**Hand-over after visit: state railway workshops, drilling cells**

The state railway's overhaul works are tendering a framework for drilling cells that rework aluminium carriage panels. They need a floor-mounted six-axis industrial robot arm with a drilling head, plus a work table for acceptance tests. Other public works may call off the same contract, so plan on 200 a year.

What the tender asks:

- Payload 165 kg, drilling head included, its centre 250 mm in front of the tool flange. Reach 2.6 m to the wrist centre.
- Stations stand all round the foot. The one straight behind must be reached from either side.
- Forearm roll and tool twist each make one full turn either way, with the head's supply lines attached.
- The three main axes run at 80°/s or more, the wrist axes at 130°/s or more. Repeatability is ±0.2 mm.
- Swing, shoulder and elbow have mechanical end stops that each hold an overrun at full speed and load.
- Every axis holds when power fails. A trapped person can be freed by hand with the drives off.
- Holes are 5 mm, through aluminium up to 10 mm thick. The arm stands still while drilling.
- Two shifts a day, in dust and swarf. No grease may drip on panels.

What it must fit:

- Tool flange to ISO 9409-1-125-6-M10.
- Their floor plates have eight M20 threads, at (±220, ±315) and (±315, ±220) mm from the centre.
- Their trucks move it between halls. The forks are 150 × 60 mm, 1,000 mm between centres. Arm and head together may weigh 1,700 kg.
- Drive cabinet (three-phase 380 V) and tool cabinet (6 bar air) are a separate lot.

We are a machine builder with welding, sheet metal, machining, gear cutting, printing, coating and electronics assembly. Foundries, forges, moulders, extruders, spring makers, stampers and heat treaters supply us.

## Design

## What 165 kg at full stretch does

The links are 310 mm out to the shoulder, 1,085 mm to the elbow, then 280 mm up and 1,200 mm along to the wrist centre. The flange is 240 mm further on. The payload's centre is therefore 490 mm from the wrist centre.

- **Wrist:** 165 × 9.81 × 0.49 = 793 N m, and about 870 with the hand's own weight (estimate).
- **Elbow:** the payload is up to 1.72 m away, so 165 × 9.81 × 1.72 = 2,780 N m. With wrist and forearm it is about 4,300 (estimate).
- **Shoulder:** at 80° forward the payload is up to 2.79 m away, which alone gives 4,520 N m. With the links it passes 10,000.
- **Foot:** 12 kN m of peak shoulder torque plus 6.8 from a balancer, taken as 20. Two M20 bolts alone, 0.66 m from the far edge, would see 15 kN each.

## Where the weight goes

| Choice | Options | What decides |
|---|---|---|
| Help for the shoulder | **spring balancer**; counterweight; larger drive | A counterweight giving 6.8 kN m at 0.5 m weighs 1,390 kg, which breaks the mass limit. A bare drive needs over twice the torque |
| Wrist motors | **behind the elbow**; at the wrist | Three 13 kg motors 1.23 m out add 470 N m, and the elbow has only 100 to spare |
| Swing stop | **trailing slide**; fixed block | A fixed block takes its own width out of the circle |
| Absorbing a swing overrun | **tube that folds**; rubber buffer | One 63 × 50 buffer takes about 0.5 kJ; 5.3 are needed |

## Balancer against the shoulder

Two nested springs of opposite hand push on a piston. Its rod pulls a crank pin 250 mm from the shoulder, and the shell swings on the turret. The force grows from 14.4 kN with the arm upright to 28.8 kN at 80° forward. There the lever is 244 mm: 28.8 × 0.244 = 7.0 kN m, of which I count on 6.8. About 4,550 N m remain for the drive (estimate).

## Torque, axis by axis

| Axis | Static need, N m | Motor × ratio, before losses | Reducer | Drive rating | Speed |
|---|---|---|---|---|---|
| J1 swing | none, only acceleration | 35 × 180 = 6,300 | 4,900 | 4,900 | 100°/s |
| J2 shoulder | 4,550 | 35 × 180 = 6,300 | 4,900 | 4,900 | 90°/s |
| J3 elbow | 4,300 | 31 × 180 = 5,580 | 4,900 | 4,400 | 100°/s |
| J4 roll | 870 | 11 × 120.75 = 1,328 | 980 | 980 | 149°/s |
| J5 bend | 870 | 11 × 121.5 = 1,337 | 1,080 | 1,000 | 148°/s |
| J6 twist | under 200, from the head's offset | 11 × 81 = 891 | 600 | 600 | 220°/s |

Bought cycloidal reducers carry each next link on their own angular contact bearings. The suppliers must confirm the tilting moments. J1's is hollow for the cables, so its motor stands beside it and drives through 29 and 145 teeth. The 0.1 mm of backlash on that wheel's 145 mm radius, divided by 36, is 0.05 mm at 2.6 m.

## Three shafts through one forearm

The wrist motors drive a 50 mm tube, a 35 mm tube inside it and a 15 mm shaft in the middle. Mitre gears turn the last two drives at the wrist centre. Unsupported, the thin shaft would whirl below its 3,000 rpm, so an acetal steady near mid-span nearly halves its free length.

The forearm's waist is 140 mm outside and 116 inside. Standing still it sees about 2,730 N m there, over 142,000 mm³: 19 MPa. J3's peak of 11,000 N m brings about 50, so the casting's fatigue strength has still to be shown.

## Stopping a swing that runs away

A dog under the turret pushes a slide along a rod in the base, so the turret can go 2° past ±180° from either side. Then the slide meets an aluminium tube, 48.3 × 3.7 mm and 105 long. Its 518 mm² fold at about 125 kN. Over 69 mm, at 94 kN or more, it takes at least 6.5 kJ, against an overrun of 5.3 (estimates). The motor brake adds 2.4 kJ, which I don't count on. The tube is then renewed.

A 70 mm tube would fold by 46 mm and be sure of only 4.3 kJ. The other 35 mm would put the base's ears over floor bolts, so the slide is 30 mm long instead of 50, and the ears stand only 15 mm further out. That leaves 26 mm round the axis of each floor bolt.

Shoulder and elbow land on polyurethane buffers. J2's peak torque presses on one with 12,000 / 0.224 = 53.6 kN, or 17 MPa.

## The head

Two ribs and a spine of 20 mm plate hang from the flange plate. The arm must stand still, so a bought ball screw slide with 100 mm of stroke carries the 2.2 kW spindle. At 6,000 rpm a 5 mm drill cuts at 94 m/min. The feed drive gives 730 N.

## Materials and processes at 200 a year

Patterns pay at this volume, and the large hollow shapes would need many welds otherwise. Dies for castings this size would not pay.

| Pieces | Material | Process, and what it asks |
|---|---|---|
| Base | cast iron | sand cast; 14 mm walls, 24 mm deck, 1.5° draft |
| Turret, lower arm, elbow and wrist housings | ductile iron | sand cast; seats milled, holes jig-drilled |
| Forearm, gear cover, clamp halves | aluminium A356 | sand cast; low weight ahead of the elbow |
| Wrist adapter | aluminium 7075-T6 | turned |
| Spur gears | 16MnCr5 | hobbed and carburised; flanks ground outside |
| Shafts, pins, stop dog, slide and rod | 42CrMo4 | turned or sawn from tempered stock; shaft journals and stop rod ground |
| Balancer shell, ends, piston | S355 | turned; trunnions bored in line after welding |
| Balancer rod | C45 | ground, hard chromed |
| Springs | spring steel | coiled, ends ground |
| Head frame, motor plate | aluminium 6061-T6 | cut from plate |
| Boxes, head covers | steel DC01 | laser-cut, bent, coated |
| Fork straps and pockets | S355 | cut and welded |

Bought: motors with brakes and absolute encoders, reducers, mitre gears, bearings, seals, connectors, spindle, slide and work table.

## Cables that turn with the arm

Twelve cables run loose for 1,330 mm, in a loop in the base and up through J1. A half turn twists them by 180 / 1.33 = 135° per metre. Eight of them go on past the shoulder and elbow in free loops. The tool's supply runs outside, in its own conduit, to a box on the elbow. From there a smaller conduit crosses the forearm, and its last 2,950 mm hang in a loop to the head.

## Assembly and service

1. The swing reducer goes into the upturned turret, and both go onto the base. Then come the cable tube and the pan.
2. The base is bolted down. The shoulder reducer, lower arm and motors follow.
3. The balancer is closed in a press and pinned on.
4. The elbow goes on. The wrist is built on a bench and joined to the forearm with its shafts. The forearm is bolted to the elbow, and the wrist motors go in behind.
5. The harness is laid and its lower end plugged outside the base. Boxes, head and covers follow.

The arm's motors come off from outside, once its links are slung. Two screws in the balancer's lid take the preload while the crank pin is drawn.

## Check against the tender

- **Payload:** to be tested. By estimate J3 has 2% in hand, which is less than the estimate's own error, and a centre further out overloads its rating. J2 has 7%. Both sums must be redone with weighed links: above 4,400 N m J3 needs the shoulder's 35 N m motor, and above 4,900 either axis needs a larger reducer. The head counts in the 165 kg, so its mass and centre have to be found too.
- **Reach:** met, 2,611 mm with the arm at its 80° limit.
- **All round:** met by the arm, ±180°. The tool's supply hangs to the floor, and the cell must give it slack.
- **Full turns:** both axes reach ±360° with the conduit on. With both near their ends it is wound tighter than its maker advises, so that corner is a shortfall. The hanging loop must be longer; how much has to be tried with both axes at their ends, and it will swing wider.
- **Speeds:** met, 90°/s against 80 and 148°/s against 130 at the slowest.
- **Repeatability:** to be tested.
- **Swing stop:** to be tested. By estimate the tube alone takes at least 6.5 kJ, against 5.3. The dog pushes about 37 mm above the rod and tips the short slide, so the test must also show that it doesn't jam.
- **Shoulder and elbow stops:** missed. A buffer takes about 0.5 kJ, and a full-speed overrun of the shoulder at full stretch brings over 2.2. Control limits and brakes must prevent it. The tender wants the stops themselves to hold it, so both axes need folding tubes too; their size and their force on the castings have to be worked out, and they may take no more than 2° of the shoulder's 80° forward, or the reach falls under 2.6 m. They must also stop the arm short of 90°, where the balancer's piston runs off its guide tube.
- **Power failure:** met. The brakes of J2 and J3 each hold 50 × 180 = 9,000 N m against 4,550 at most, and the weakest wrist brake 16 × 81 = 1,296 against 870 at most.
- **Freeing by hand:** to be tested. ENABLE and an axis's button, held together, release its brake while the cabinet's 24 V is on, with the arm slung first. In a power failure that supply would be gone, so the drive cabinet's lot must include a battery for the 2 A of the buttons' fuse. It keeps up their 24 V wire, but never the one by which the drives release the brakes, and is checked at every service. The force that then moves the arm through its reducers has to be measured.
- **Drilling:** stroke and speed suffice, with 100 mm for 10 mm of sheet and 94 m/min in aluminium; hole quality to be tested.
- **Two shifts:** to be tested. The springs reach about 770 MPa, before correction for their curvature, and need shot-peening and presetting. Their fatigue life and the reducers' life have to be worked out from the cells' working cycle.
- **Dust and grease:** O-rings, lip seals and sealant at the joints; to be tested.
- **Tool flange and floor plate:** met. The flange has six M10 on 125 mm, an 80 mm pilot and a 10 mm dowel; the base has eight 22 mm holes at (±220, ±315) and (±315, ±220).
- **Forks:** met. The pockets are 168 × 88 mm inside for forks of 150 × 60, on 1,000 mm centres. A jolt puts about 150 MPa on their straps, under half of S355's yield.
- **Mass:** estimated at 1,375 kg with the 75 kg table. A sum by links comes nearer 1,490 kg for arm and head. Both are under 1,700; to be weighed.
- **Supplies:** met for the six axes and the spindle, at 380 V, and for the air regulators and dryer, rated at 10 bar. The air valve's rating is to be confirmed. The cabinets must also give 220 V for the feed motor, 24 V for the brakes and the air valve, and 5 V for the encoders. The buttons' 24 V must outlast the mains.

## Next steps

The model below has two changes to the arm not yet: the longer loop, and the tubes at shoulder and elbow. Release waits for them, for a test of the stops without the brakes and for one of the buttons with the mains off, on the drive cabinet's battery.

design.py (build123d, millimetres) builds the pieces and their assembly, and ends with product, the parts list, where each made piece names the folder of its shop programs. Its other words: bodies: what moves as one, the first standing still; joins: how the copies of a body hold; joints: a tree, each at 0 in the pose drawn; stops: copies that meet at the end of a range; loops: pins that close a linkage; couples: gears, screws, belts and cables; springs: their two ends; order: each copy with the way it comes from, and how far; show: about six seconds of the product at work; stands: false if it is held, hung or bolted down; mounted: what a wall, door or bench holds; beside: lies by the product; prop: only held or worked on; part_of: the larger machine; yearly: how many are made in a year; spec: the ratings, loads, sizes and flows of such a product; drives: what moves each axis; tools: tool points with their payload; harnesses: wires and cables with their ends, holds and runs, cut to length; tolerances: datums, sizes and fits that matter, by piece. Part 1 of 6:

FILE: design.py
"""Six-axis industrial arm, 165 kg payload, 2.6 m reach, with a drilling head and its work table."""

import math
from dataclasses import dataclass, replace
from functools import cache

from build123d import *


# ---------------------------------------------------------------- kinds of sizes

PITCH = {3: 0.5, 4: 0.7, 5: 0.8, 6: 1, 8: 1.25, 10: 1.5, 12: 1.75, 16: 2, 20: 2.5}  # ISO 261 coarse
CLEAR = {3: 3.4, 4: 4.5, 5: 5.5, 6: 6.6, 8: 9, 10: 11, 12: 13.5, 16: 17.5, 20: 22}  # ISO 273 medium
CAP_HEADS = {3: (5.5, 2.5), 4: (7, 3), 5: (8.5, 4), 6: (10, 5), 8: (13, 6), 10: (16, 8), 12: (18, 10), 16: (24, 14), 20: (30, 17)}  # ISO 4762: head, key
WASHERS = {"Washer M8": (8.4, 16, 1.6), "Washer M10": (10.5, 20, 2), "Thick washer M10": (10.5, 25, 4)}  # ISO 7089 and DIN 7349, 300 HV: hole, outside, thickness
SLIP = 0.02  # off a spigot that slides into its pilot bore (h7)
TIGHT = 0.012  # on a shaft that takes a bearing or a keyed hub (k5), and off the seat of an outer ring that turns (N6)
PILOT_PLAY = 0.02  # on a pilot bore (H7)
RUNNING, CHROME = 0.04, 0.02  # off a rod (f7) and on its bush, once pressed in (H8); plating, a side
LEAD_IN = 0.5  # chamfer on turned edges
RAMP, RAMP_SLOPE = 3, 1 / 3  # length and slope of the lead-in where an O-ring enters a bore; a lip seal's is longer
# Spur flanks go out to a gear grinder after hardening. The shop has none, so its hob step gives their finished size
BACKLASH, FLANK_GRADE = 0.05, 6  # off each gear's teeth; ISO 1328
DRAFT = 1.5


def way(name):
    """The unit vector of "+X", "-Y" and so on."""
    return Vector(*[(-1 if name[0] == "-" else 1) * (k == name[-1]) for k in "XYZ"])


def spot(axis, level, u=0, v=0):
    """The point at a level along an axis; u and v are the other two coordinates, in the order x, y, z."""
    return Vector({"X": (level, u, v), "Y": (u, level, v), "Z": (u, v, level)}[axis[-1]])


def facing(out, level, at=(0, 0), x=None):
    """The place whose z points along out."""
    return Plane(spot(out, level, *at), x_dir=way(x or ("+Y" if out[-1] == "X" else "+X")), z_dir=way(out)).location


def polar(r, angle, centre=(0, 0)):
    return centre[0] + r * math.cos(math.radians(angle)), centre[1] + r * math.sin(math.radians(angle))


def ring(count, circle, start=0, centre=(0, 0)):
    return tuple(polar(circle / 2, start + 360 * k / count, centre) for k in range(count))


def grid(us, vs):
    return tuple((u, v) for u in us for v in vs)


def both(size):
    return -size, size


def about(centre, size):
    """The two ranges of a rectangle round a centre."""
    return [(c - s / 2, c + s / 2) for c, s in zip(centre, size)]


@dataclass(frozen=True)
class Holes:
    """A pattern of like holes in the face that looks along out. A tapped hole's depth is that of its thread."""

    out: str
    level: float
    spots: tuple
    d: float
    depth: float
    kind: str = "drilled"
    through: bool = True
    seat: tuple = (0, 0)  # counterbore: diameter, depth
    fine: float = 0

    @property
    def pitch(self):
        return self.fine or PITCH[self.d]

    @property
    def core(self):
        return round(self.d - self.pitch + 0.001, 1)

    def places(self, lift=0):
        return [facing(self.out, self.level, at) * Pos(0, 0, lift) for at in self.spots]


def clear(out, level, spots, size, depth, seat=(0, 0)):
    return Holes(out, level, spots, CLEAR[size], depth, seat=seat)


def tapped(out, level, spots, size, depth, through=False, fine=0):
    return Holes(out, level, spots, size, depth, "tapped", through, fine=fine)


def over(threads, thick):
    """The clearance holes of a plate that lies over these threads."""
    return clear(threads.out, threads.level + (thick if threads.out[0] == "+" else -thick), threads.spots, threads.d, thick)


def reamed(out, level, spots, d, depth, through=True):
    return Holes(out, level, spots, d, depth, "reamed", through)


def ports(out, level, spots, depth):
    """Filling and draining holes of a grease cavity, for DIN 906 M10x1 taper plugs."""
    return tapped(out, level, spots, 10, depth, True, fine=1)


def zero_hole(out, level, at, d=6, depth=8):
    """One of the two holes, on either side of a joint, that the setting gauge's pins enter when an axis is mastered."""
    return reamed(out, level, (at,), d, depth, False)


def buffer_seat(angle, sense, r, y, back):
    """The face under a stop buffer. It lies back from the plane through a joint's y axis at this angle, so that the buffer lands flat."""
    return Rot(0, -angle, 0) * facing("+Z" if sense > 0 else "-Z", -sense * back, (r, y))


def o_ring_groove(d, z):
    """The two steps of a turned outline that put an O-ring's groove, about z, into a spigot."""
    return (d - SLIP, z - O_RING_SEAT[0] / 4), (d - 2 * O_RING_SEAT[1], z + O_RING_SEAT[0] / 4)


@dataclass(frozen=True)
class Turned:
    """A round piece along z: from start, each step is (diameter, z at its end) or (diameter, z, chamfer at that end)."""

    start: float
    outside: tuple
    inside: tuple = ()
    ramp: tuple = (0, 0, 0)  # the edge that a seal passes: diameter, z, length of its lead-in

    @property
    def end(self):
        return self.outside[-1][1]

    @property
    def bores(self):
        return [step[0] for step in self.inside]

    def edge(self, d, z, size=LEAD_IN):
        """The depth and length of an edge's chamfer."""
        return (RAMP_SLOPE * self.ramp[2], self.ramp[2]) if (round(d), z) == self.ramp[:2] else (size, size)

    def profile(self, inner=False):
        """The corners (r, z) of the outside or the bore, with the lead-in chamfers."""
        steps, side = (self.inside, -1) if inner else (self.outside, 1)
        points, z = [], self.start
        for k, (d, to, *edge) in enumerate(steps):
            r, near, far = d / 2, self.edge(d, z), self.edge(d, to, *edge)
            first = d and (k == 0 or side * (d - steps[k - 1][0]) > 0)
            last = d and (k == len(steps) - 1 or side * (d - steps[k + 1][0]) > 0)
            points += [(r - side * near[0], z), (r, z + near[1])] if first else [(r, z)]
            points += [(r, to - far[1]), (r - side * far[0], to)] if last else [(r, to)]
            z = to
        return points or [(0, self.start), (0, self.end)]


@dataclass(frozen=True)
class Ground:
    """A long shaft or tube along z, ground in steps of (diameter, z at its end); ramps: the lengths of the lead-ins at its ends."""

    start: float
    outside: tuple
    bore: float = 0
    ramps: tuple = (1, 1)

    @property
    def d(self):
        return round(self.outside[0][0])

    @property
    def end(self):
        return self.outside[-1][1]

    def profile(self):
        levels = [self.start + self.ramps[0], *(to for _, to in self.outside[:-1]), self.end - self.ramps[1]]
        points = [(d / 2, z) for (d, _), *span in zip(self.outside, levels, levels[1:]) for z in span]
        first, last = (points[0][0] - RAMP_SLOPE * self.ramps[0], self.start), (points[-1][0] - RAMP_SLOPE * self.ramps[1], self.end)
        return [first, *points, last] if any(self.ramps) else points


@dataclass(frozen=True)
class Teeth:
    """Involute spur teeth, 20 degrees, between two levels."""

    count: int
    start: float
    end: float
    module: float = 2


@dataclass(frozen=True)
class Key:
    """DIN 6885 A, with the depths of its ways in shaft and hub."""

    width: float
    height: float
    length: float
    in_shaft: float
    in_hub: float


@dataclass(frozen=True)
class Mitre:
    """A stock mitre gear with keyway and set screw; front, back and the screw's level are measured from the cone's apex."""

    module: float
    count: int
    face: float
    bore: float
    hub: float
    front: float
    back: float
    key: Key
    screw: tuple  # size, length, level

    @property
    def thread(self):
        return tapped("+Y", self.hub / 2, ((0, self.screw[2]),), self.screw[0], (self.hub - self.bore) / 2 + 1, True)


@dataclass(frozen=True)
class Clip:
    """A circlip, DIN 471 on a shaft or DIN 472 in a bore, with its groove."""

    d: float
    thick: float
    groove: float
    slot: float
    lug: float
    back: float
    eye: float
    gap: float
    grams: float

    @property
    def in_bore(self):
        return self.groove > self.d

    @property
    def piece(self):
        return f"{'Bore' if self.in_bore else 'Shaft'} circlip {self.d}"

    def span(self, out, level):
        """The groove of a clip that lies against the face which looks along out."""
        return sorted((level, level + (self.slot if out[0] == "+" else -self.slot)))


@dataclass(frozen=True)
class Servo:
    """An AC servo motor: flange face at z = 0, shaft along +z, power socket toward +x."""

    name: str
    kg: float
    square: float
    length: float
    cap: tuple  # diameter, length
    spigot: float
    circle: float
    screw: int
    flange: float
    shaft: tuple  # diameter, length
    end_screw: int
    key: Key
    encoder_side: str = "-Y"
    eye: bool = False  # for lifting

    def spots(self, centre=(0, 0)):
        return ring(4, self.circle, 45, centre)

    @property
    def bolts(self):
        return clear("-Z", -self.flange, self.spots(), self.screw, self.flange)

    @property
    def end_thread(self):
        return tapped("+Z", self.shaft[1], CENTRE, self.end_screw, 2.5 * self.end_screw)

    @property
    def sockets(self):
        """Thread and mouth of the power socket and of the encoder socket."""
        power = facing("+X", self.square / 2 + SOCKET_HIGH, (0, -0.87 * self.length))
        encoder = facing(self.encoder_side, 0, (0, -self.length - self.cap[1] / 2)) * Pos(0, 0, self.cap[0] / 2 + SOCKET_HIGH)
        return tuple(zip((POWER_SOCKET, ENCODER_SOCKET) if self.square > 100 else (FEED_SOCKET, COUNT_SOCKET), (power, encoder)))

    @property
    def key_at(self):
        return self.shaft[1] - self.key.length / 2 - 3


@dataclass(frozen=True)
class Reducer:
    """A two-stage cycloidal reducer on its own angular contact bearings: the carrier's face at z = 0, the rest along +z."""

    name: str
    kg: tuple  # case, carrier, input
    ratio: float
    case: Turned
    carrier: Turned
    input: Turned
    case_bolts: Holes
    carrier_bolts: Holes

    @property
    def body(self):
        return round(self.case.outside[0][0]) + PILOT_PLAY

    @property
    def hub(self):
        return round(self.carrier.outside[0][0]) + PILOT_PLAY

    @property
    def grooves(self):
        """The levels of the O-rings on the case's spigots."""
        return [z - O_RING_SEAT[0] / 4 for d, z in self.case.outside if d == round(self.body) - 2 * O_RING_SEAT[1]]


@dataclass(frozen=True)
class Conduit:
    """A corrugated conduit by its nominal bore, with the sizes of its holder and its gland."""

    size: int
    outside: float
    high: float  # of its axis over the holder's foot
    span: float  # of the holder's screws
    thread: int
    flats: tuple  # of gland and lock nut

    @property
    def bolts(self):
        return clear("+Z", HOLDER_FOOT, grid((0,), both(self.span / 2)), 6, HOLDER_FOOT)

    @property
    def gland_hole(self):
        return self.thread + 0.5

    def spots(self, at, heading):
        return ring(2, self.span, heading + 90, at)


CENTRE = ((0, 0),)
DRESS_CONDUIT, SUPPLY_CONDUIT, HOLDER_FOOT = Conduit(23, 28.5, 26, 56, 32, (38, 41)), Conduit(48, 63, 46, 96, 63, (75, 75)), 6

# ---------------------------------------------------------------- links and pose

SHOULDER_OUT, SHOULDER_HIGH = 310, 680
SHOULDER = (SHOULDER_OUT, SHOULDER_HIGH)
ARM_LENGTH = 1085
ELBOW_OFFSET = 280
FOREARM_LENGTH = 1200
FLANGE_REACH = 240
FRONT = -90  # the base looks along -y
SWING, LEAN, LIFT = -32, 2, 3  # turret from the front, lower arm from upright, forearm above level

# ---------------------------------------------------------------- bought drives

KEY_10, KEY_8, KEY_6 = Key(10, 8, 50, 5, 3.3), Key(8, 7, 25, 4, 3.3), Key(6, 6, 18, 3.5, 2.8)
KEY_6_LONG, KEY_5 = Key(6, 6, 32, 3.5, 2.8), Key(5, 5, 16, 3, 2.3)
MAIN_MOTOR = Servo("AC servo motor 180 flange, 380 V 5.5 kW 16 A, 35 N m, 3000 rpm, 24 V brake 50 N m, 17-bit absolute encoder", 32, 180, 300, (110, 62), 114.3, 200, 12, 20, (35, 79), 12, KEY_10, eye=True)
ELBOW_MOTOR = replace(MAIN_MOTOR, name="AC servo motor 180 flange, 380 V 4.8 kW 15 A, 31 N m, 3000 rpm, 24 V brake 50 N m, 17-bit absolute encoder", kg=26, length=230, eye=False)
WRIST_MOTOR = Servo("AC servo motor 130 flange, 380 V 2.3 kW 5 A, 11 N m, 3000 rpm, 24 V brake 16 N m, 17-bit absolute encoder", 13, 130, 265, (90, 62), 110, 145, 8, 14, (22, 58), 8, KEY_6_LONG)
FEED_MOTOR = Servo("AC servo motor 60 flange, 220 V 400 W 2.8 A, 1.3 N m, 3000 rpm, 24 V brake, 17-bit absolute encoder", 1.9, 60, 110, (56, 36), 50, 70, 4, 8, (14, 30), 5, KEY_5, "+X")
SPIGOT_HIGH, SHAFT_COLLAR = 5, 8
ROTOR_BEARING, ROTOR_BEARING_Z = (30, 62, 16), (-20, -207)  # 6206, in the wrist motors
O_RING_CORD, O_RING_SEAT = 3, (8, 2.3)  # seat: wider than the spigot by, deep
POWER_SOCKET, ENCODER_SOCKET, SOCKET_HIGH, SOCKET_THREAD = 23, 17, 18, 10  # M23 and M17 circular connectors
FEED_SOCKET, COUNT_SOCKET = 17, 12  # the feed motor's power and its encoder: neither plug goes on the other's socket
PLUG_RISE, PLUG_REACH = 22, 45

J1_REDUCER = Reducer(
    "hollow cycloidal reducer 464 across, 36 to 1, 4900 N m", (45, 45, 5), 36,
    Turned(8, ((400 - SLIP, 92), (464, 130), *o_ring_groove(400, 135.5), (400 - SLIP, 139)), ((340.2, 130), (372, 139))),
    Turned(0, ((340 - SLIP, 130),), ((110.2, 15), (120, 70), (190.2, 100), (170.2, 130))),
    Turned(70.05, ((190, 99.95), (170, 157), (130 - SLIP, 163)), ((120, 163),)),
    clear("-Z", 92, ring(16, 432, 11.25), 12, 38), tapped("-Z", 0, ring(12, 270, 15), 16, 30))
J1_INPUT_THREADS = tapped("+Z", 157, ring(6, 150), 8, 18)
ARM_REDUCER = Reducer(
    "cycloidal reducer 370 across, 180 to 1, 4900 N m, closed carrier, input gear made to length", (26, 34, 1.6), 180,
    Turned(8, ((320 - SLIP, 30), (370, 70), *o_ring_groove(320, 80), (320 - SLIP, 90), (310, 125)), ((280.2, 125),)),
    Turned(0, ((280 - SLIP, 125),), ((0, 10), (60.2, 125))),
    Turned(SHAFT_COLLAR, ((60, 135),), ((35, 82), (13.5, 135))),
    clear("-Z", 30, ring(24, 345, 7.5), 12, 40), tapped("-Z", 0, ring(12, 220, 15), 16, 30))
J4_REDUCER = Reducer(
    "hollow cycloidal reducer 240 across, 36.75 to 1, 980 N m", (9, 9, 0.8), 36.75,
    Turned(6, ((204 - SLIP, 30), (240, 55), *o_ring_groove(204, 63), (204 - SLIP, 70), (198, 90)), ((170.2, 90),)),
    Turned(0, ((170 - SLIP, 90),), ((56, 3), (44, 45), (86.2, 65), (76.2, 90))),
    Turned(45.05, ((86, 64.95), (76, 95)), ((50, 95),)),
    clear("-Z", 30, ring(16, 222, 11.25), 8, 25), clear("+Z", 90, ring(8, 135, 22.5), 10, 90, (18, 15)))
J5_REDUCER = Reducer(
    "cycloidal reducer 244 across, 81 to 1, 1080 N m", (8, 8.5, 0.7), 81,
    Turned(7, (*o_ring_groove(204, 34), (204 - SLIP, 43), (244, 63), *o_ring_groove(204, 68), (204 - SLIP, 72)), ((170.2, 72),)),
    Turned(0, ((170 - SLIP, 67),), ((42.2, 30), (52.2, 50), (35.2, 67))),
    Turned(-38, ((35 + TIGHT, 2), (42, 30.05), (52, 49.95), (35, 64))),
    clear("+Z", 63, ring(12, 224), 8, 20), clear("+Z", 67, ring(6, 135, 30), 12, 67, (20, 13)))
J6_REDUCER = Reducer(
    "cycloidal reducer 184 across, 81 to 1, 600 N m", (4, 4.5, 0.1), 81,
    Turned(6, ((150 - SLIP, 27), (184, 44), *o_ring_groove(150, 53), (150 - SLIP, 61)), ((124.2, 61),)),
    Turned(0, ((124 - SLIP, 61),), ((50, 5), (0, 8), (25.2, 20), (19.2, 61))),
    Turned(8.05, ((25, 19.95), (19, 60), (15 + TIGHT, 82))),
    clear("-Z", 27, ring(12, 167, 15), 8, 17), tapped("-Z", 0, ring(6, 102, 15), 10, 18))

BRAKE_AMPS, BRAKE_FEED = (1, 1, 1, 0.7, 0.7, 0.7), ("+24V", "GND", "RELEASE")


def encoder_nets(axis):
    return ["+5V", "0V", "BACKUP", f"SD{axis}A", f"SD{axis}B", "0V", "SCREEN"]


def signal_nets():
    return ["+5V", *(f"SD{axis}A" for axis in range(1, 7)), "SCREEN", "0V", *(f"SD{axis}B" for axis in range(1, 7))]


# ball bearings: bore, outside, width, grams
BALL_BEARINGS = {"6002": (15, 32, 9, 30), "6802": (15, 24, 5, 7), "6902": (15, 28, 7, 16), "6007": (35, 62, 14, 150), "6010": (50, 80, 16, 260), "61820": (100, 125, 13, 310)}
CLIP_15, CLIP_35, CLIP_50 = Clip(15, 1, 14.3, 1.1, 3.6, 2.2, 1.7, 3.3, 0.7), Clip(35, 1.5, 33, 1.6, 5.6, 3.9, 2.5, 5, 4), Clip(50, 2, 47, 2.15, 6.9, 5.1, 2.5, 6.3, 10)
CLIP_40 = Clip(40, 1.75, 37.5, 1.85, 6, 4.4, 2.5, 5.4, 6)
CLIP_32, CLIP_80 = Clip(32, 1.2, 33.7, 1.3, 5.4, 3.2, 2.5, 6.6, 2.3), Clip(80, 2.5, 83.5, 2.65, 8.5, 7, 3, 10, 24)

# ---------------------------------------------------------------- base

BASE_HALF, BASE_NOTCH, BASE_HIGH, FOOT_HIGH = 345, 188, 225, 45
BASE_WALL, BASE_DECK = 14, 24  # the deck bears the 20 kN m that tip the turret when J2 brakes, at 50 MPa
NOTCH_RADIUS, BASE_CORNER, BASE_EDGE = 110, 26, 12
COLLAR_R, COLLAR_TOP, WELL_R, WELL_FLOOR = 232, 272, 207, 204
J1_SEAT, BOSS_UNDER, BOSS_FACE_R, BOSS_R = 200, 170, 160, 222
TUBE_D, TUBE_RING_Z = 110, (205, 205 + O_RING_SEAT[0] / 2)
FLOOR_SPOTS = grid(both(220), both(315)) + grid(both(315), both(220))
FLOOR_BOLTS = clear("+Z", FOOT_HIGH, FLOOR_SPOTS, 20, FOOT_HIGH, (34, 2))
PAN_Z, PAN_LUG_D = (6.5, 8), 48  # a sheet shuts the base from below, and the harness's loop glides on it
PAN_THREADS = tapped("-Z", PAN_Z[1], grid(both(198), both(198)), 6, 14)
PAN_BOLTS = clear("-Z", PAN_Z[0], PAN_THREADS.spots, 6, PAN_Z[1] - PAN_Z[0])
PAN_DRAINS = replace(PAN_BOLTS, spots=ring(4, 600))
BASE_BOLTS = clear("-Z", BOSS_UNDER, J1_REDUCER.carrier_bolts.spots, 16, J1_SEAT - BOSS_UNDER)
BASE_CLAMP_HOLES = ports("+Z", WELL_FLOOR, ring(4, 378, 45), WELL_FLOOR - BOSS_UNDER - 3)  # for the fixture, then plugged
DRAIN_RIB, DRAIN_Z, DRAIN_MOUTH = (-20, 56), 187, -341  # the drains lead out through the right wall, past the electrics
GREASE_SUMP, WELL_SUMP = [Holes("+Z", level, (at,), 10, level - DRAIN_Z) for level, at in ((J1_SEAT, (-156, 0)), (WELL_FLOOR, (-186, 36)))]
GREASE_OUTLET = tapped("-X", DRAIN_MOUTH, ((GREASE_SUMP.spots[0][1], DRAIN_Z),), 16, 12, fine=1.5)
BASE_DRAINS = [Holes("-X", DRAIN_MOUTH, ((y, DRAIN_Z),), GREASE_OUTLET.core, x + 10 - DRAIN_MOUTH) for x, y in GREASE_SUMP.spots + WELL_SUMP.spots]
CABLE_TUBE = Turned(BOSS_UNDER - 8, ((150, BOSS_UNDER), (TUBE_D - 2 * SLIP, 415)), ((98, 415, 2),), (TUBE_D, 415, 7.5))
TUBE_BOLTS = clear("-Z", CABLE_TUBE.start, ring(4, 132, 45), 6, 8)
TUBE_THREADS = tapped("-Z", BOSS_UNDER, TUBE_BOLTS.spots, 6, 14)

# J1's trailing stop, behind the turret. The dog under the turret meets a flat face of the slide, wherever that was left, and pushes it along its rod.
# Two degrees past either end of the range the slide meets a tube that folds against an ear of the base and stops an overrun at full speed and reach. The tube is then renewed
STOP_AT, STOP_ROD_D, STOP_TRAVEL = (266, 285), 40, 43  # y, z
STOP_SLIDE, STOP_SLIDE_LONG, STOP_BUSH_D = ((-30, 35), (-33, 47)), 30, 44  # y and z from the rod
CRUSH_TUBE, CRUSH_WALL, CRUSH_LONG = 48.3, 3.7, 105  # pipe 1 1/2 inch, schedule 40
CRUSH_X = STOP_TRAVEL + STOP_SLIDE_LONG / 2
CRUSH_LOCK = tapped("+Y", CRUSH_TUBE / 2, ((0, CRUSH_LONG - 7),), 5, CRUSH_WALL, True)  # a set screw keeps the tube at its ear
STOP_EAR_X, STOP_BACK, STOP_TOP, STOP_LEDGE = (CRUSH_X + CRUSH_LONG, 213), (310, 332), 325, 309
STOP_HAUNCH, STOP_BLEND = (176, 170), 8  # x and z where an ear runs out into the base's wall; radius at its root
STOP_CORNER = (40, 50)  # off each rear corner, in x and y: the way to the floor bolt beside it
STOP_WAY = STOP_AT[1] + STOP_SLIDE[1][0] - 0.5  # the milled strip that keeps the slide upright
STOP_FLOOR, STOP_WAY_PLAN = STOP_WAY - 3, (both(125), (242, 298))
STOP_ROD_HOLES = [Holes(out, x, (STOP_AT,), STOP_ROD_D, STOP_EAR_X[1] - STOP_EAR_X[0]) for out, x in zip(("-X", "+X"), both(STOP_EAR_X[1]))]
STOP_ROD_END = STOP_EAR_X[1] + 8
STOP_ROD = Ground(-STOP_ROD_END, ((STOP_ROD_D - RUNNING - 2 * CHROME, STOP_ROD_END),), 0, (2, 2))
STOP_CLIP_FACES = tuple(zip(("-Z", "+Z"), both(STOP_EAR_X[1] + 1)))
DOG_AT, DOG_SEAT, DOG_SEAT_D, DOG_HOLE = (258, 0), 337, 40, (32, 46)  # hole: diameter, depth
STOP_DOG = Turned(-24, ((38, 0), (DOG_HOLE[0] + 0.06, DOG_HOLE[1] - 1, 1)))

STRAP_X, STRAP_Y, STRAP_WIDE, STRAP_THICK = (250, 540), 278, 76, 25  # 150 MPa when a truck lifts the robot with a jolt
STRAP_BOLTS = clear("+Z", STRAP_THICK, grid((276, 320), (0,)), 16, STRAP_THICK)
STRAP_THREADS = tapped("+Z", FOOT_HIGH, grid([s * x for x, _ in STRAP_BOLTS.spots for s in (-1, 1)], both(STRAP_Y)), 16, 28)
POCKET, POCKET_WALL, POCKET_RADIUS, POCKET_X = (180, 100, 64), 6, 12, 500

GASKET, GASKET_GAP = 2, 1.6  # free and squeezed
PAD_Y, PANEL_Z, PANEL, PANEL_THICK = 348, 115, (330, 180), 4  # the pad is milled flat for the gasket
PANEL_Y = PAD_Y + GASKET_GAP
PANEL_WINDOW = (286, 140)
PANEL_BOLTS = clear("+Y", PANEL_Y + PANEL_THICK, grid(both(155), (PANEL_Z - 65, PANEL_Z, PANEL_Z + 65)) + grid(range(-93, 94, 62), (PANEL_Z - 80, PANEL_Z + 80)), 6, PANEL_THICK)
PANEL_THREADS = tapped("+Y", PAD_Y, PANEL_BOLTS.spots, 6, 11)
INLET_X, INLET, INLET_CUT, INLET_DEEP = (-115, -62), (43, 113, 29), (35, 86), 16  # bulkhead housings of size 16B
INLET_SPOTS = grid(both(16), both(51.5))
INLET_BOLTS = clear("+Y", 5, INLET_SPOTS, 4, 5)
INLET_THREADS = tapped("+Y", PANEL_Y + PANEL_THICK, tuple((x + u, PANEL_Z + v) for x in INLET_X for u, v in INLET_SPOTS), 4, PANEL_THICK, True)
BOARD, BOARD_THICK, BOARD_AT, STANDOFF = (160, 96), 1.6, (55, 97), 25
BOARD_HOLES = Holes("+Z", BOARD_THICK, grid((-75, 0, 75), both(43)), 3.2, BOARD_THICK)
CELLS, CELL_PEG = ((-32, -9), (32, -9), (32, 11)), (23.24, -6)  # holders of size AA
CELL_HOLES = Holes("+Z", BOARD_THICK, tuple((x + s * CELL_PEG[0], y + s * CELL_PEG[1]) for x, y in CELLS for s in (-1, 1)), 2.64, BOARD_THICK)
STANDOFF_BOLTS = clear("+Y", PANEL_Y + PANEL_THICK, tuple((BOARD_AT[0] + u, BOARD_AT[1] + v) for u, v in BOARD_HOLES.spots), 3, PANEL_THICK)
HATCH, HATCH_WINDOW, HATCH_THICK = (168, 76), (140, 56), 2
HATCH_THREADS = tapped("+Y", PANEL_Y + PANEL_THICK, grid(*about(BOARD_AT, (154, 60))) + grid(*about(BOARD_AT, (52, 66))), 4, PANEL_THICK, True)
HATCH_BOLTS = over(HATCH_THREADS, GASKET_GAP + HATCH_THICK)
BUTTON_D, BUTTON_DEEP, BUTTON_TABS = 16, 33, 8  # sealed, flush
BUTTON_HOLES = Holes("+Y", PANEL_Y + PANEL_THICK, grid(range(-17, 128, 24), (168,)), BUTTON_D + 0.2, PANEL_THICK)  # ENABLE, then the brakes of J1 to J6
EARTH_THREAD, EARTH_BOSS = tapped("+Y", 322, ((-128, 60),), 6, 12), 20  # on a lug just inside the window

# ---------------------------------------------------------------- turret: x forward, y to the robot's left

DISC_R, DISC_UNDER, DISC_TOP, DOME_TOP = 278, 330, 372, 406
DISC_SEAT_D, DISC_PILOT, DOME_R = 472, 10, (186, 174)
PINION_FLOOR, PINION_SCREW_ROOM = 345, 42  # the pinion's room ends above the pilot, whose wall the O-ring needs whole
GEAR_ROOM_R, GEAR_ROOM_TOP, SEAL = 156, 390, (TUBE_D, 130, 12)
J1_WHEEL_TEETH, J1_PINION_TEETH = Teeth(145, 0, 22), Teeth(29, 84, 110)
J1_WHEEL = Turned(0, ((294, 22),), ((130, 22),))
J1_WHEEL_BOLTS = clear("+Z", J1_WHEEL.end, J1_INPUT_THREADS.spots, 8, J1_WHEEL.end)
J1_PINION = Turned(SHAFT_COLLAR, ((52, J1_PINION_TEETH.start), (62, J1_PINION_TEETH.end)), ((35, J1_PINION_TEETH.end),))
J1_MOTOR_AT, J1_PAD_TOP, PAD_THICK, PAD_SQUARE, PEDESTAL_D, PINION_ROOM = (0, J1_WHEEL_TEETH.count + J1_PINION_TEETH.count), 465, 28, 186, 156, 76
CHEEK_R, CHEEK_Y, CHEEK_RIM, CHEEK_FLOOR = 185, (-100, 40), 20, -12
CHEEK_FOOT, CHEEK_FLARE = ((326, 338), (95, 338)), ((CHEEK_Y[1], 625), (145, 338))  # toe and heel; y and z where the foot starts to flare, and at its sole
CHEEK_WEB, WEB_SUNK = ((450, 598), (318, DISC_TOP), (80, DISC_TOP), (80, 598)), 16  # the face behind the rib that runs on from the rim to the toe
CHEEK_POCKET, POCKET_BACK, POCKET_BLEND = ((372, 494, 22), (250, 497, 22), (158, 402, 22), (168, DISC_TOP), (308, DISC_TOP)), -78, 6
LEAD_WAY = ((80, 405), (130, 405, 12), (226, 505, 12), (215, 600), (80, 600))  # for the motor's leads, behind the rear rib
CHEEK_RECESS, RECESS_DEEP = ((124, 398), (226, 500), (160, 556), (130, 556)), 34  # on the arm's side, it evens the wall out
PAD_CORE, PAD_CORE_CORNER, PAD_CORE_FLOOR, DOG_BOSS = (146, 146), 40, 2, (60, 394)  # the motor's pad is cored from the reducer's side
J2_FACE, J2_PAD, J2_ROOM, CASE_PILOT, REDUCER_ROOM_R = -170, 30, -38, 22, 157
TRUNNION, BALANCER_Y, EAR_R, EAR_GAP, EAR_THICK, WEB_THICK = (-320, 680), -255, 55, 167, 40, 22
BEAM_X, BEAM_TOP = (-250, -90), 392
WEB_WINDOWS = (((-70, 56), (585, 715)), ((-225, -105), (440, 690)))
STOP_R, STOP_Y, BUFFER = 224, -134, (63, 50)  # a buffer bears its drive's peak torque at 17 MPa, and takes about 0.5 kJ at half its height
J2_STOPS = ((56, -25, -1), (105, 166, 1))  # forward, backward: angles of the buffer's face on the arm and of its lug on the turret, and the sense in which the buffer looks
BUFFER_LUG_HALF = 32
BUFFER_LUG_Y = STOP_Y + BUFFER_LUG_HALF
EYE_LUG, EYE_LUG_Y = (SHOULDER_OUT + 10, SHOULDER_HIGH + 203), (-96, -70)
TURRET_THREADS = tapped("-Z", DISC_UNDER, J1_REDUCER.case_bolts.spots, 12, 25)
J1_MOTOR_THREADS = tapped("+Z", J1_PAD_TOP, MAIN_MOTOR.spots(J1_MOTOR_AT), 12, 18)
J1_PORTS = ports("+Z", DOME_TOP, ((-125, 20), (-30, -130)), DOME_TOP - GEAR_ROOM_TOP)
CHEEK_THREADS = tapped("-Y", CHEEK_Y[0], ring(24, 345, 7.5, SHOULDER), 12, 23)
J2_MOTOR_THREADS = tapped("+Y", J2_PAD, MAIN_MOTOR.spots(SHOULDER), 12, 18)
J2_PORTS = ports("+Y", CHEEK_FLOOR, ring(2, 260, 100, SHOULDER), CHEEK_FLOOR - J2_ROOM)
EAR_FACES = (("+Y", BALANCER_Y + EAR_GAP + EAR_THICK), ("-Y", BALANCER_Y - EAR_GAP - EAR_THICK))
EAR_THREADS = [tapped(out, y, ring(4, 68, 45, TRUNNION), 8, 17) for out, y in EAR_FACES]
WEB_CLAMP_HOLES = [Holes(out, BALANCER_Y + side * (EAR_GAP + WEB_THICK), ((-280, 590), (-250, 470)), 9, WEB_THICK) for out, side in (("+Y", 1), ("-Y", -1))]  # for the fixture
LIFTING_EYE = Holes("+Y", EYE_LUG_Y[1], (EYE_LUG,), 18, EYE_LUG_Y[1] - EYE_LUG_Y[0])

# ---------------------------------------------------------------- balancer: z along its rod, from the trunnions

CRANK_R, CRANK_ANGLE, CRANK_Y, PIN_D = 250, 180, (-226, -186), 40
CRANK = polar(CRANK_R, CRANK_ANGLE)
SHELL_D, SHELL_WALL, SHELL_Z, SHELL_FLAT = 273, 10, (-440, 200), 131.5
SHELL_BORE, SHELL_SEAT, SHELL_SEAT_DEEP = SHELL_D - 2 * SHELL_WALL, 259, 20  # both ends are bored, to centre head and lid
ROD_D, ROD_BORE, GUIDE_D = 60, 42, 40
GUIDE = Ground(-452, ((GUIDE_D + 0.05, -422), (GUIDE_D - RUNNING, -115)), 31)  # pressed into the lid
SPRING_PILOTS, SPRING_STEP = (146, 194), 8  # each spring is centred on a step of head and piston
HEAD_SEAT, PISTON_SEAT = 185, -390  # of the inner spring
FRONT_HEAD = Turned(HEAD_SEAT - SPRING_STEP, ((SPRING_PILOTS[0], HEAD_SEAT), (SPRING_PILOTS[1], HEAD_SEAT + SPRING_STEP), (SHELL_SEAT - 0.1, SHELL_Z[1]), (SHELL_D, 230, 22)), ((65, 230),))
REAR_LID = Turned(-18, ((SHELL_SEAT - 0.1, 0), (SHELL_D, 20, 12)), ((GUIDE_D, 12), (0, 20)))  # z runs backward from the shell's end
LID_TURNS = [Rot(0, 0, 22.5 + 45 * k) for k in range(8)]
LID_THREAD = tapped("+X", SHELL_SEAT / 2, ((0, -10),), 8, 15)
LID_VENT = Holes("+Z", REAR_LID.end, CENTRE, 4, 8)
LID_JACKS = ports("+Z", REAR_LID.end, ring(2, 120), REAR_LID.end - REAR_LID.start)  # two screws in place of the plugs take the springs' preload while the crank pin is drawn
SHELL_BOLT = clear("+X", SHELL_D / 2, ((0, SHELL_Z[0] - LID_THREAD.spots[0][1]),), 8, SHELL_WALL + 1)
# The rod is one piece from piston to eye. The springs' 28 kN give 34 MPa in the reliefs of its threads
PISTON_THREAD, PISTON_HUB, ROD_START, ROD_SHOULDER = (56, 2), (84, -346), -394, 295
PISTON = Turned(-414, ((244, PISTON_SEAT - SPRING_STEP), (SPRING_PILOTS[1], PISTON_SEAT), (SPRING_PILOTS[0], PISTON_SEAT + SPRING_STEP), PISTON_HUB),
                ((44, ROD_START), (PISTON_THREAD[0], -366), (ROD_D + RUNNING, PISTON_HUB[1])))
PISTON_RELIEF = (57, (ROD_START, ROD_START + 5))
PISTON_LOCK = tapped("+X", PISTON_HUB[0] / 2, ((0, -354),), 8, 13, True)  # for a set screw
PULL_ROD = Turned(ROD_START, ((PISTON_THREAD[0], -362), (ROD_D - RUNNING - 2 * CHROME, 265), (ROD_D - 2, ROD_SHOULDER), (35, 335, 1.2)), ((ROD_BORE, -105), (0, 335)))
ROD_RELIEFS = ((53, (-366, -362)), (32.5, (ROD_SHOULDER, ROD_SHOULDER + 4)))
TOMMY_HOLE = Holes("+X", PULL_ROD.outside[2][0] / 2, ((0, 280),), 10, PULL_ROD.outside[2][0])  # holds the rod while piston and eye are tightened
ROD_THREAD, ROD_END = (35, 1.5), (94, 28, 85, 52)  # rod end: eye, width, reach, shank
ROD_END_BALL, ROD_END_THREAD = 62, tapped("-Z", -ROD_END[2], CENTRE, ROD_THREAD[0], 44, True, ROD_THREAD[1])
# wire, outside, active coils, free length: 56 N/mm and 14.4 to 28.8 kN together, 770 MPa; the outer is wound right-hand and the inner left-hand
SPRINGS = {"Outer spring": (23, 242, 9, 875), "Inner spring": (19, 186, 11, 800)}
SPRING_SUNK = {"Outer spring": SPRING_STEP, "Inner spring": 0}
TRUNNION_ROUGH, TRUNNION_LINE, TRUNNION_BORE = 40, 43.2, 44  # as turned; drilled in one line through the welded shell; bored true to that line
TRUNNION_BOSS = Turned(SHELL_FLAT, ((70, EAR_GAP - 2),), ((TRUNNION_ROUGH, EAR_GAP - 2),))
TRUNNION_SEAT = TRUNNION_BOSS.outside[0][0] + 0.4
TRUNNION_PIN = Turned(-EAR_THICK - 32, ((PIN_D - SLIP, 0), (88, 10)))
TRUNNION_BOLTS = clear("+Z", TRUNNION_PIN.end, ring(4, 68, 45), 8, TRUNNION_PIN.end)
CRANK_PIN = Turned(-8, ((50, 0), (PIN_D - SLIP, 97)))
CRANK_PIN_THREAD = tapped("+Z", CRANK_PIN.end, CENTRE, 12, 28)
LARGE_WASHER, SMALL_WASHER = Turned(0, ((52, 6),), ((13, 6),)), Turned(0, ((33, 4),), ((8.5, 4),))

# ---------------------------------------------------------------- lower arm: z from shoulder to elbow

ARM_HUB_R, ARM_HEAD_R, ARM_BOW_R, ARM_WAIST_R, ARM_WALL, ARM_PARTING = 195, 185, 5500, 1080, 12, -235
ARM_INNER = ((-169, -220), (-211, 1300))  # y, z
ARM_OUTER = ((-315, 1300), (-315, 1130, 200), (-410, 900, 500), (-428, 560, 3000), (-405, 230, 500), (-280, 0, 200), (-280, -220))  # y, z, radius
ARM_EDGES = (30, 10)  # outer, inner
J3_FACE, HUB_PILOT, HUB_PAD_D, HUB_FLOOR, HUB_WELL_D, HUB_RELIEF_D = -200, 5, 316, 30, 310, 170
ARM_HUBS = ((J2_FACE, (0, 0)), (J3_FACE, (0, ARM_LENGTH)))
ARM_BOLTS = [clear("-Y", y - HUB_FLOOR - 2, ring(12, 220, 15, at), 16, HUB_FLOOR + 2, (28, 2)) for y, at in ARM_HUBS]
BRIDGE_SPOTS = grid((0,), both(30))
BRIDGE, BRIDGE_BOLTS = ((-45, 2.5), (62, 2.5), (62, 43.5), (235, 43.5)), clear("+Z", 5, grid(both(30), (0,)), 8, 5)
BRIDGE_THREADS = [tapped("-Y", y - HUB_FLOOR - 2, tuple((u, z + v) for u, v in BRIDGE_SPOTS), 8, HUB_FLOOR, True) for y, (_, z) in ARM_HUBS]
ARM_BUFFERS = [buffer_seat(angle, sense, STOP_R, STOP_Y, BUFFER[1]) for angle, _, sense in J2_STOPS]
J3_STOP_R, J3_STOP_Y, J3_RIB_TOP = 222, (-160, -157.5), -130  # y: of the buffers for down and up
J3_RIB_ANGLE, J3_RIB_THICK, J3_RIB_END = -52, 28, (322, -170)  # under the elbow: it rises toward the hub, where J3's buffers land (end: radius, y)
BUFFER_THREAD, BUFFER_STUD = tapped("+Z", 0, CENTRE, 10, 22), 18
ZERO_BOSS, ZERO_BOSS_Y = (0, 868), -191  # kept low, as J3's upper buffer passes over it
HOLDER_Y, HOLDER_BOSS = -432, 26
HOLDERS = (((55, 500), 95), ((-8, 745), 125))  # place and heading of the tool conduit
HOLDER_THREADS = tapped("-Y", HOLDER_Y, tuple(p for holder in HOLDERS for p in SUPPLY_CONDUIT.spots(*holder)), 6, 10)
# A plate reaches over the elbow's hub. The arm's harness sweeps under it, and the conduit's loop starts from its tip
HUB_PLATE_THICK, HUB_PLATE_EDGE, HUB_HOLDER = 8, 14, ((-70, ARM_LENGTH + 110), -13)
HUB_PLATE_THREADS = tapped("-Y", HOLDER_Y, ((-35, 885), (55, 805), (55, 885)), 8, 14)
HUB_HOLDER_THREADS = tapped("-Y", HOLDER_Y - HUB_PLATE_THICK, SUPPLY_CONDUIT.spots(*HUB_HOLDER), 6, HUB_PLATE_THICK, True)

# ---------------------------------------------------------------- elbow housing: origin on J3, x along the forearm

ELBOW_R, ELBOW_SEAT, ELBOW_WALL_Y, J3_ROOM, J3_PAD = 185, -130, -48, -68, -40
J2_INPUT_END = ARM_REDUCER.input.end + (J2_PAD - J2_FACE) - (J3_PAD - J3_FACE)  # J2's motor stands further off, and both input gears reach the same depth
ARM_INPUTS = {"J2": Turned(SHAFT_COLLAR, ((ARM_REDUCER.input.outside[0][0], J2_INPUT_END),), (ARM_REDUCER.input.inside[0], (CLEAR[12], J2_INPUT_END))), "J3": ARM_REDUCER.input}
CASE_X, CASE_Y, CASE_HALF, CASE_WALL, CASE_FLANGE = (70, 270), both(127), 148, 11, 24
CASE_CROWN = ((CASE_HALF, 80), (CASE_Y[1], 120))  # behind and in front: height over the forearm's axis, radius of the shoulders
CASE_CREASE, CHIN_SIDE, CHIN_Z = 205, 98, -70  # under the crease the left side leans in toward the chin
CHIN_TIP, CHIN_BACK = (123, 8, -143), ((114, 118), (138, CHIN_Z))  # x, y, z; x and z of its back
ROOT_D, ROOT_PILOT = 244, 150
SHAFT_SPACING, PINION_WAYS, CORED_WAYS = 90, {"J4": 52, "J5": 104, "J6": 104}, {"J4": 52, "J5": 112, "J6": 112}
MOTOR_ANGLES = {"J4": 180, "J5": 60, "J6": -60}
MOTOR_SPOTS = {axis: polar(SHAFT_SPACING, angle) for axis, angle in MOTOR_ANGLES.items()}
MOTOR_PLATE_X, MOTOR_PLATE_Y, MOTOR_PLATE_NOTCH = (50, CASE_X[0]), (-160, 122), (-44, -88)
MOTOR_PLATE_BOLTS = clear("-X", MOTOR_PLATE_X[0], grid((-110,), (-76, 76, 130)) + grid((-31,), both(130)) + ((108, 0),), 8, 20)
MOTOR_PLATE_DOWELS = reamed("-X", MOTOR_PLATE_X[0], grid((-70,), (-76, 130)), 8, 20)  # set the wrist gears' centres
CASE_DOWELS = reamed("-X", CASE_X[0], tuple((y, z + ELBOW_OFFSET) for y, z in MOTOR_PLATE_DOWELS.spots), 8, 11, False)
WRIST_MOTOR_THREADS = tapped("-X", MOTOR_PLATE_X[0], tuple(p for at in MOTOR_SPOTS.values() for p in WRIST_MOTOR.spots(at)), 8, 13)
CASE_THREADS = tapped("-X", CASE_X[0], tuple((y, z + ELBOW_OFFSET) for y, z in MOTOR_PLATE_BOLTS.spots), 8, 17)
ROOT_THREADS = tapped("+X", CASE_X[1], ring(12, 215, 15, (0, ELBOW_OFFSET)), 10, 19)
CASE_PORTS = ports("+X", CASE_X[1], tuple(polar(100, angle, (0, ELBOW_OFFSET)) for angle in MOTOR_ANGLES.values()), 29)  # for the fixture, then plugged under the forearm's flange
CASE_FILLER = ports("-Y", CASE_Y[0], ((226, ELBOW_OFFSET - 10),), CASE_WALL + 1)
CASE_DRAIN = ports("+Y", 123, ((226, 159),), CASE_WALL + 2)
CASE_PAD = ((CASE_X[0] + 6, ELBOW_OFFSET - CASE_HALF), (108, ELBOW_OFFSET - CASE_HALF, 4), (108, 182, 8), (128, CASE_CREASE), (CASE_X[0] + 6, CASE_CREASE))
CASE_LUG, CASE_LUG_HIGH = ((-102, -70), (150, 172)), 2  # lower than the forearm's seat, on which the housing lies to be milled
J3_STOPS, J3_SEAT_BACK = ((29, -1), (177, 1)), BUFFER[1] + J3_RIB_THICK / 2  # down, up: where the lower arm's rib stands when it meets a buffer
J3_LUG, J3_EAR_THICK = (34, 66), 24  # its length at tip and root
J3_LUG_Y = J3_STOP_Y[1] - BUFFER[0] / 2
ELBOW_BUFFERS = [buffer_seat(angle, sense, J3_STOP_R, y, J3_SEAT_BACK) for (angle, sense), y in zip(J3_STOPS, J3_STOP_Y)]
ELBOW_THREADS = tapped("-Y", ELBOW_SEAT, ARM_REDUCER.case_bolts.spots, 12, 23)
J3_MOTOR_THREADS = tapped("+Y", J3_PAD, ELBOW_MOTOR.spots(), 12, 18)
J3_PORTS = ports("+Y", ELBOW_WALL_Y, ring(2, 256, 110), ELBOW_WALL_Y - J3_ROOM)
CHIN_PANEL, CHIN_WINDOW = ((-166, 90), (-42, 104)), ((-30, 62), (-12, 70))  # y, z
CHIN_THREADS = tapped("+X", CASE_X[1] - 3, grid(range(-105, 76, 90), (-26, 84)), 6, 11)
CHIN_BOLTS = over(CHIN_THREADS, 4)
CHIN_FACE = CHIN_BOLTS.level
CHIN_DRAIN = tapped("+X", CHIN_THREADS.level, ((31, -56),), 8, 24, True)
CASE_LUG_THREAD = tapped("+X", CHIN_THREADS.level + CASE_LUG_HIGH, (tuple(sum(span) / 2 for span in CASE_LUG),), 8, 18)

# wrist drive, along the forearm; pinions from their motor's flange
PINION_TEETH = {"J4": Teeth(21, 77, 97), "J5": Teeth(36, 47, 65), "J6": Teeth(45, 21, 39)}
PINIONS = {"J4": Turned(SHAFT_COLLAR, ((36, 77), (46, 97)), ((22, 97),)),
           "J5": Turned(SHAFT_COLLAR, ((40, 47), (76, 65)), ((22, 65),)),
           "J6": Turned(SHAFT_COLLAR, ((40, 21), (94, 39), (40, 60)), ((22, 60),))}
WHEEL_TEETH = {"J4": Teeth(69, 128, 146), "J5": Teeth(54, 98, 114), "J6": Teeth(45, 72, 88)}
EASY, RELIEF = 0.01, 0.04  # off a journal that a ring slides on (h6), and off a shaft between its journals
# The shafts of J5 and J6 are too long for the lathe: their ends are broken by hand and have no ramp
SHAFTS = {"J4": Ground(140, ((50 - EASY, 186), (50 + TIGHT, 204), (50 - RELIEF, 850), (50 - EASY, 922)), 37, (1, 5)),
          "J5": Ground(90, ((35 - EASY, 139), (35 - RELIEF, 969), (35 + TIGHT, 985), (35 - RELIEF, 1111), (35 + TIGHT, 1158)), 22, (0, 0)),
          "J6": Ground(66, ((15 - EASY, 97), (15 - RELIEF, 1029), (15 + TIGHT, 1037), (15 - RELIEF, 1150), (15 + TIGHT, 1180)), 0, (0, 0))}
WHEELS = {"J4": Turned(124, ((80, 128), (142, 146), (66, 184)), ((62 - TIGHT, 138), (50, 184))),
          "J5": Turned(98, ((112, 114), (46, 124)), ((35, 124),)),
          "J6": Turned(70, ((26, 72), (94, 88)), ((15, 88),))}
TWIST_MIDDLE = 1031  # a second bearing behind the mitre gear's takes the moment of its overhang
BEND_TUBE_SEATS = [reamed("-Z", SHAFTS["J5"].start, CENTRE, BALL_BEARINGS["6802"][1] - TIGHT, BALL_BEARINGS["6802"][2] - 0.8, False),
                   reamed("+Z", SHAFTS["J5"].end, CENTRE, BALL_BEARINGS["6802"][1], SHAFTS["J5"].end - TWIST_MIDDLE + 1, False),
                   reamed("+Z", SHAFTS["J5"].end, CENTRE, BALL_BEARINGS["6902"][1], BALL_BEARINGS["6902"][2] - 0.8, False)]
TWIST_RELIEF = (32, 7)
STEADY = Turned(614, ((21.8, 634),), ((15.04, 634),))  # halves the twist shaft's span, so that it whirls at 6500 rpm and not at 1600; it runs to 3000
SHORT_RING, LONG_RING, LARGE_RING = [Turned(0, ((d, long),), ((inside, long),)) for d, inside, long in ((17.6, 15.1, 2), (19, 15.1, 6), (42, 35.1, 4))]  # ground to length to set the mitre gears' backlash
SHAFT_KEYS = {"J4": (KEY_8, (162, 900)), "J5": (KEY_6, (112, 1140)), "J6": (KEY_5, (79, 1170))}

# ---------------------------------------------------------------- forearm: (r, x, radius)

J4_FACE, BELL_END, NOSE_X, SPIGOT_X, ROOT_THICK = 970, 915, 179, 250, 20
ROOT_FACE, ROOT_FACE_D, ROOT_STEP = CASE_X[1] + ROOT_THICK, 186, 3  # turned flat for the washers, which press on it with 114 MPa
NOSE_BEARING_X, ROOT_RING_X = (187, 187 + BALL_BEARINGS["6010"][2]), (258, 258 + O_RING_SEAT[0] / 2)
SHAFT_CLIPS = {"J4": (CLIP_50, {"rear": ("-Z", NOSE_BEARING_X[0]), "front": ("+Z", NOSE_BEARING_X[1])}),  # the faces that they lie against
               "J5": (CLIP_35, {"wheel": ("-Z", WHEELS["J5"].start), "rear": ("+Z", WHEELS["J4"].inside[0][1]), "middle": ("-Z", J4_FACE)}),
               "J6": (CLIP_15, {"wheel": ("-Z", WHEELS["J6"].start), "rear": ("-Z", STEADY.start), "front": ("+Z", STEADY.end + 0.2)})}

FOREARM_OUTSIDE = ((52, NOSE_X), (58, SPIGOT_X), (ROOT_PILOT / 2 - SLIP / 2, SPIGOT_X), (ROOT_PILOT / 2 - SLIP / 2, CASE_X[1]), (ROOT_D / 2, CASE_X[1]), (ROOT_D / 2, ROOT_FACE),
                   (ROOT_FACE_D / 2, ROOT_FACE), (ROOT_FACE_D / 2, ROOT_FACE + ROOT_STEP), (86, ROOT_FACE + ROOT_STEP, 6), (84, 400, 60), (70, 470, 60), (70, 725, 80), (84, 805, 25), (112, 845, 12), (120, 862, 20), (120, BELL_END))
BULKHEAD_X, BULKHEAD_HOLE, ROLL_SEAL = (850, 864), 66, (50, 72, 8)  # keep the J4 reducer's grease in the bell
FOREARM_INSIDE = ((98, BELL_END), (98, BULKHEAD_X[1], 4), (BULKHEAD_HOLE / 2, BULKHEAD_X[1]), (BULKHEAD_HOLE / 2, BULKHEAD_X[0]), (101, BULKHEAD_X[0], 3),
                  (72, 815, 25), (58, 725, 80), (58, 470, 60), (70, 400, 60), (70, 310, 20), (60, 290, 20), (59, 266, 10), (42, 252, 10), (35, 215, 10), (35, NOSE_X))
BELL_BORE_X = 876
ROOT_BOLTS = clear("+X", ROOT_FACE, ring(12, 215, 15), 10, ROOT_THICK)
BELL_THREADS = tapped("+X", BELL_END, J4_REDUCER.case_bolts.spots, 8, 18)
BELL_PORTS = [ports(out, side * FOREARM_OUTSIDE[-1][0], ((872, 0),), 23) for out, side in (("+Z", 1), ("-Z", -1))]
FOREARM_BEAD = (427, 78, 2)  # x, radius, half width

# A split clamp carries the front box. Its screws draw cap and saddle onto a rubber sleeve, which takes up the cast skins
CLAMP_X, CLAMP_R, SADDLE_TOP, SADDLE_WALL = (525, 712), 78, 96, 8
SLEEVE_R, SLEEVE_THICK, SLEEVE_WRAP, SLEEVE_SQUEEZE = 70.1, 2, 358, 0.2
CLAMP_BORE = 2 * (SLEEVE_R + SLEEVE_THICK - SLEEVE_SQUEEZE)
CLAMP_EAR_Y, CAP_EAR, SADDLE_EAR = 102, (19, 30), (34, 50)  # the slit between the ears stays open
CLAMP_BOLTS = clear("-Z", CAP_EAR[0], grid([sum(CLAMP_X) / 2 + 70 * k for k in (-1, 0, 1)], both(90)), 8, CAP_EAR[1] - CAP_EAR[0], (18, 2))
CLAMP_THREADS = tapped("+Z", SADDLE_EAR[1], CLAMP_BOLTS.spots, 8, SADDLE_EAR[1] - SADDLE_EAR[0], True)
SADDLE_FLOOR, SADDLE_BOSS = 52, 24  # it is hollow from above
SADDLE_THREADS = tapped("+Z", SADDLE_TOP, grid((CLAMP_X[0] + 14, CLAMP_X[1] - 14), both(CLAMP_R - 14)), 8, 16)

# ---------------------------------------------------------------- wrist: origin at its centre, the flange toward -z

ADAPTER = Turned(966, ((208, 1015), (90 - SLIP, 1040), (86, 1126)), ((170, J4_FACE), (62, 984), (56, 1112), (62, 1126)))  # along the forearm
BODY_BACK, NECK_BORE, J5_FACE, BODY_LEFT = 1015 - FOREARM_LENGTH, 90, -72, 58
BODY_SPOTS = tuple(polar(90, s * a) for a in (30, 70, 100, 165) for s in (-1, 1))
BODY_BOLTS = clear("+X", BODY_BACK + 55, BODY_SPOTS, 10, 55, (22, 43))
BODY_DOWELS = reamed("-X", BODY_BACK, tuple(polar(94, a) for a in (0, 180)), 8, 30)
ADAPTER_THREADS = tapped("+Z", 1015, BODY_SPOTS, 10, 22)
ADAPTER_CARRIER_THREADS = tapped("-Z", J4_FACE, J4_REDUCER.carrier_bolts.spots, 10, 18)
ADAPTER_DOWELS = reamed("+Z", 1015, BODY_DOWELS.spots, 8, 11, False)
NECK = ((0, BODY_BACK), (104, BODY_BACK), (104, -174, 4), (85, -158, 15), (80, -136, 15), (57, -108, 15), (57, 0), (0, 0))
BARREL = ((0, -75), (130, -75), (130, -40, 6), (114, -40, 4), (108, -52, 8), (84, -48, 24), (60, -8, 30), (60, 46, 8), (53, BODY_LEFT), (0, BODY_LEFT))
BEVEL_ROOM, CARTRIDGE_D = 94, 56
LARGE_MITRE, SMALL_MITRE = Mitre(2.5, 33, 14, 35, 56, 33, 70, KEY_6, (6, 10, 60)), Mitre(2, 25, 10, 15, 30, 20, 40, KEY_5, (5, 6, 34.5))
BODY_PORTS = (ports("+Z", 60, ((0, 14),), 20), ports("+Y", 57, ((-92, 0),), 13))
BEND_LIMIT = 120
RING_R, RING_Y, SIDE_Y, SIDE_HALF, SIDE_Z, SIDE_CORNER = 160, (-115, -78), (61, 90), 80, (-178, 92), 28
RING_TAIL, RING_GROOVE, WRIST_GAP = (80, -168), (120, 139, 6), 3  # its corners' x and z; radii and depth, under the barrel's edge; between what tilts and what doesn't
RING_BACK = (124, -100)  # the far side is coned down to the reducer: radius there, y where the cone starts
DRUM = ((0, -116), (70, -116, 8), (92, -140, 8), (92, SIDE_Z[0]), (0, SIDE_Z[0]))
J6_FACE, DRUM_BORE_TOP = -222, -159
SIDE_BORE, CARTRIDGE_RECESS, CARTRIDGE_FLOOR = 112, 83, 12
BEND_SEAL, BEND_SEAL_Y = (100, 120, 12), 64.5  # keeps the spur gears' grease in, behind the trunnion's bearing
SPUR_TEETH = Teeth(30, 92, 106)
SPUR_SPACING = SPUR_TEETH.count * SPUR_TEETH.module
IDLER_AT, CROSS_AT = (0, -SPUR_SPACING), (0, -2 * SPUR_SPACING)
SPUR = Turned(92, ((64, 106), (26, 110)), ((15, 110),))  # this and the next six along y
IDLER = Turned(92, ((64, 106), (44, 108)), ((32 - TIGHT, 106), (28, 108)))
IDLER_FACE = SPUR_TEETH.end - BALL_BEARINGS["6002"][2]
CROSS_SHAFT, CROSS_KEYS = Turned(20, ((15 + TIGHT, 55), (19, 81), (15 + TIGHT, 113))), (30, 101)
BEARING_SEATS = ((32, 55), (28, 81), (32, SIDE_Y[1]))
WRIST_TRUNNION = Turned(46, ((CARTRIDGE_D - SLIP, BODY_LEFT), (100 + TIGHT, SIDE_Y[1])), BEARING_SEATS, (BEND_SEAL[0], BODY_LEFT, 6))
CARTRIDGE = Turned(46, ((CARTRIDGE_D - SLIP, 80), (82, SIDE_Y[1])), BEARING_SEATS)
WRIST_TRUNNION_BOLTS = clear("+Z", SIDE_Y[1], ring(4, 78, 45), 6, 32, (11, 7))
CARTRIDGE_BOLTS = clear("+Z", SIDE_Y[1], ring(4, 69, 45), 5, 10, (10, 5.5))
BODY_CARRIER_THREADS = tapped("-Y", J5_FACE, J5_REDUCER.carrier_bolts.spots, 12, 19)
BODY_TRUNNION_THREADS = tapped("+Y", BODY_LEFT, WRIST_TRUNNION_BOLTS.spots, 6, 12)
RING_THREADS = tapped("-Y", RING_Y[0], J5_REDUCER.case_bolts.spots, 8, 18)
RING_CLAMP_HOLES = Holes("-Y", RING_Y[0], ring(2, 224), RING_THREADS.core, RING_Y[1] - RING_Y[0])  # two tap drills run through, for the fixture
DRUM_THREADS = tapped("-Z", SIDE_Z[0], J6_REDUCER.case_bolts.spots, 8, 15)
CARTRIDGE_THREADS = tapped("+Y", 80, ring(4, 69, 45, CROSS_AT), 5, 9)
COVER_Y, COVER_EDGE, COVER_POCKET, COVER_POCKET_CORNER, COVER_FLOOR = 120, 9, (both(56), (-164, 60)), 30, 110
COVER_SLOPE = (26, 12)  # of its ends: long, deep
IDLER_STUD = ((19, SPUR_TEETH.end), (15 - SLIP, IDLER_FACE + 0.3))  # diameter and level of its shoulder and its end; it stands on the cover's floor
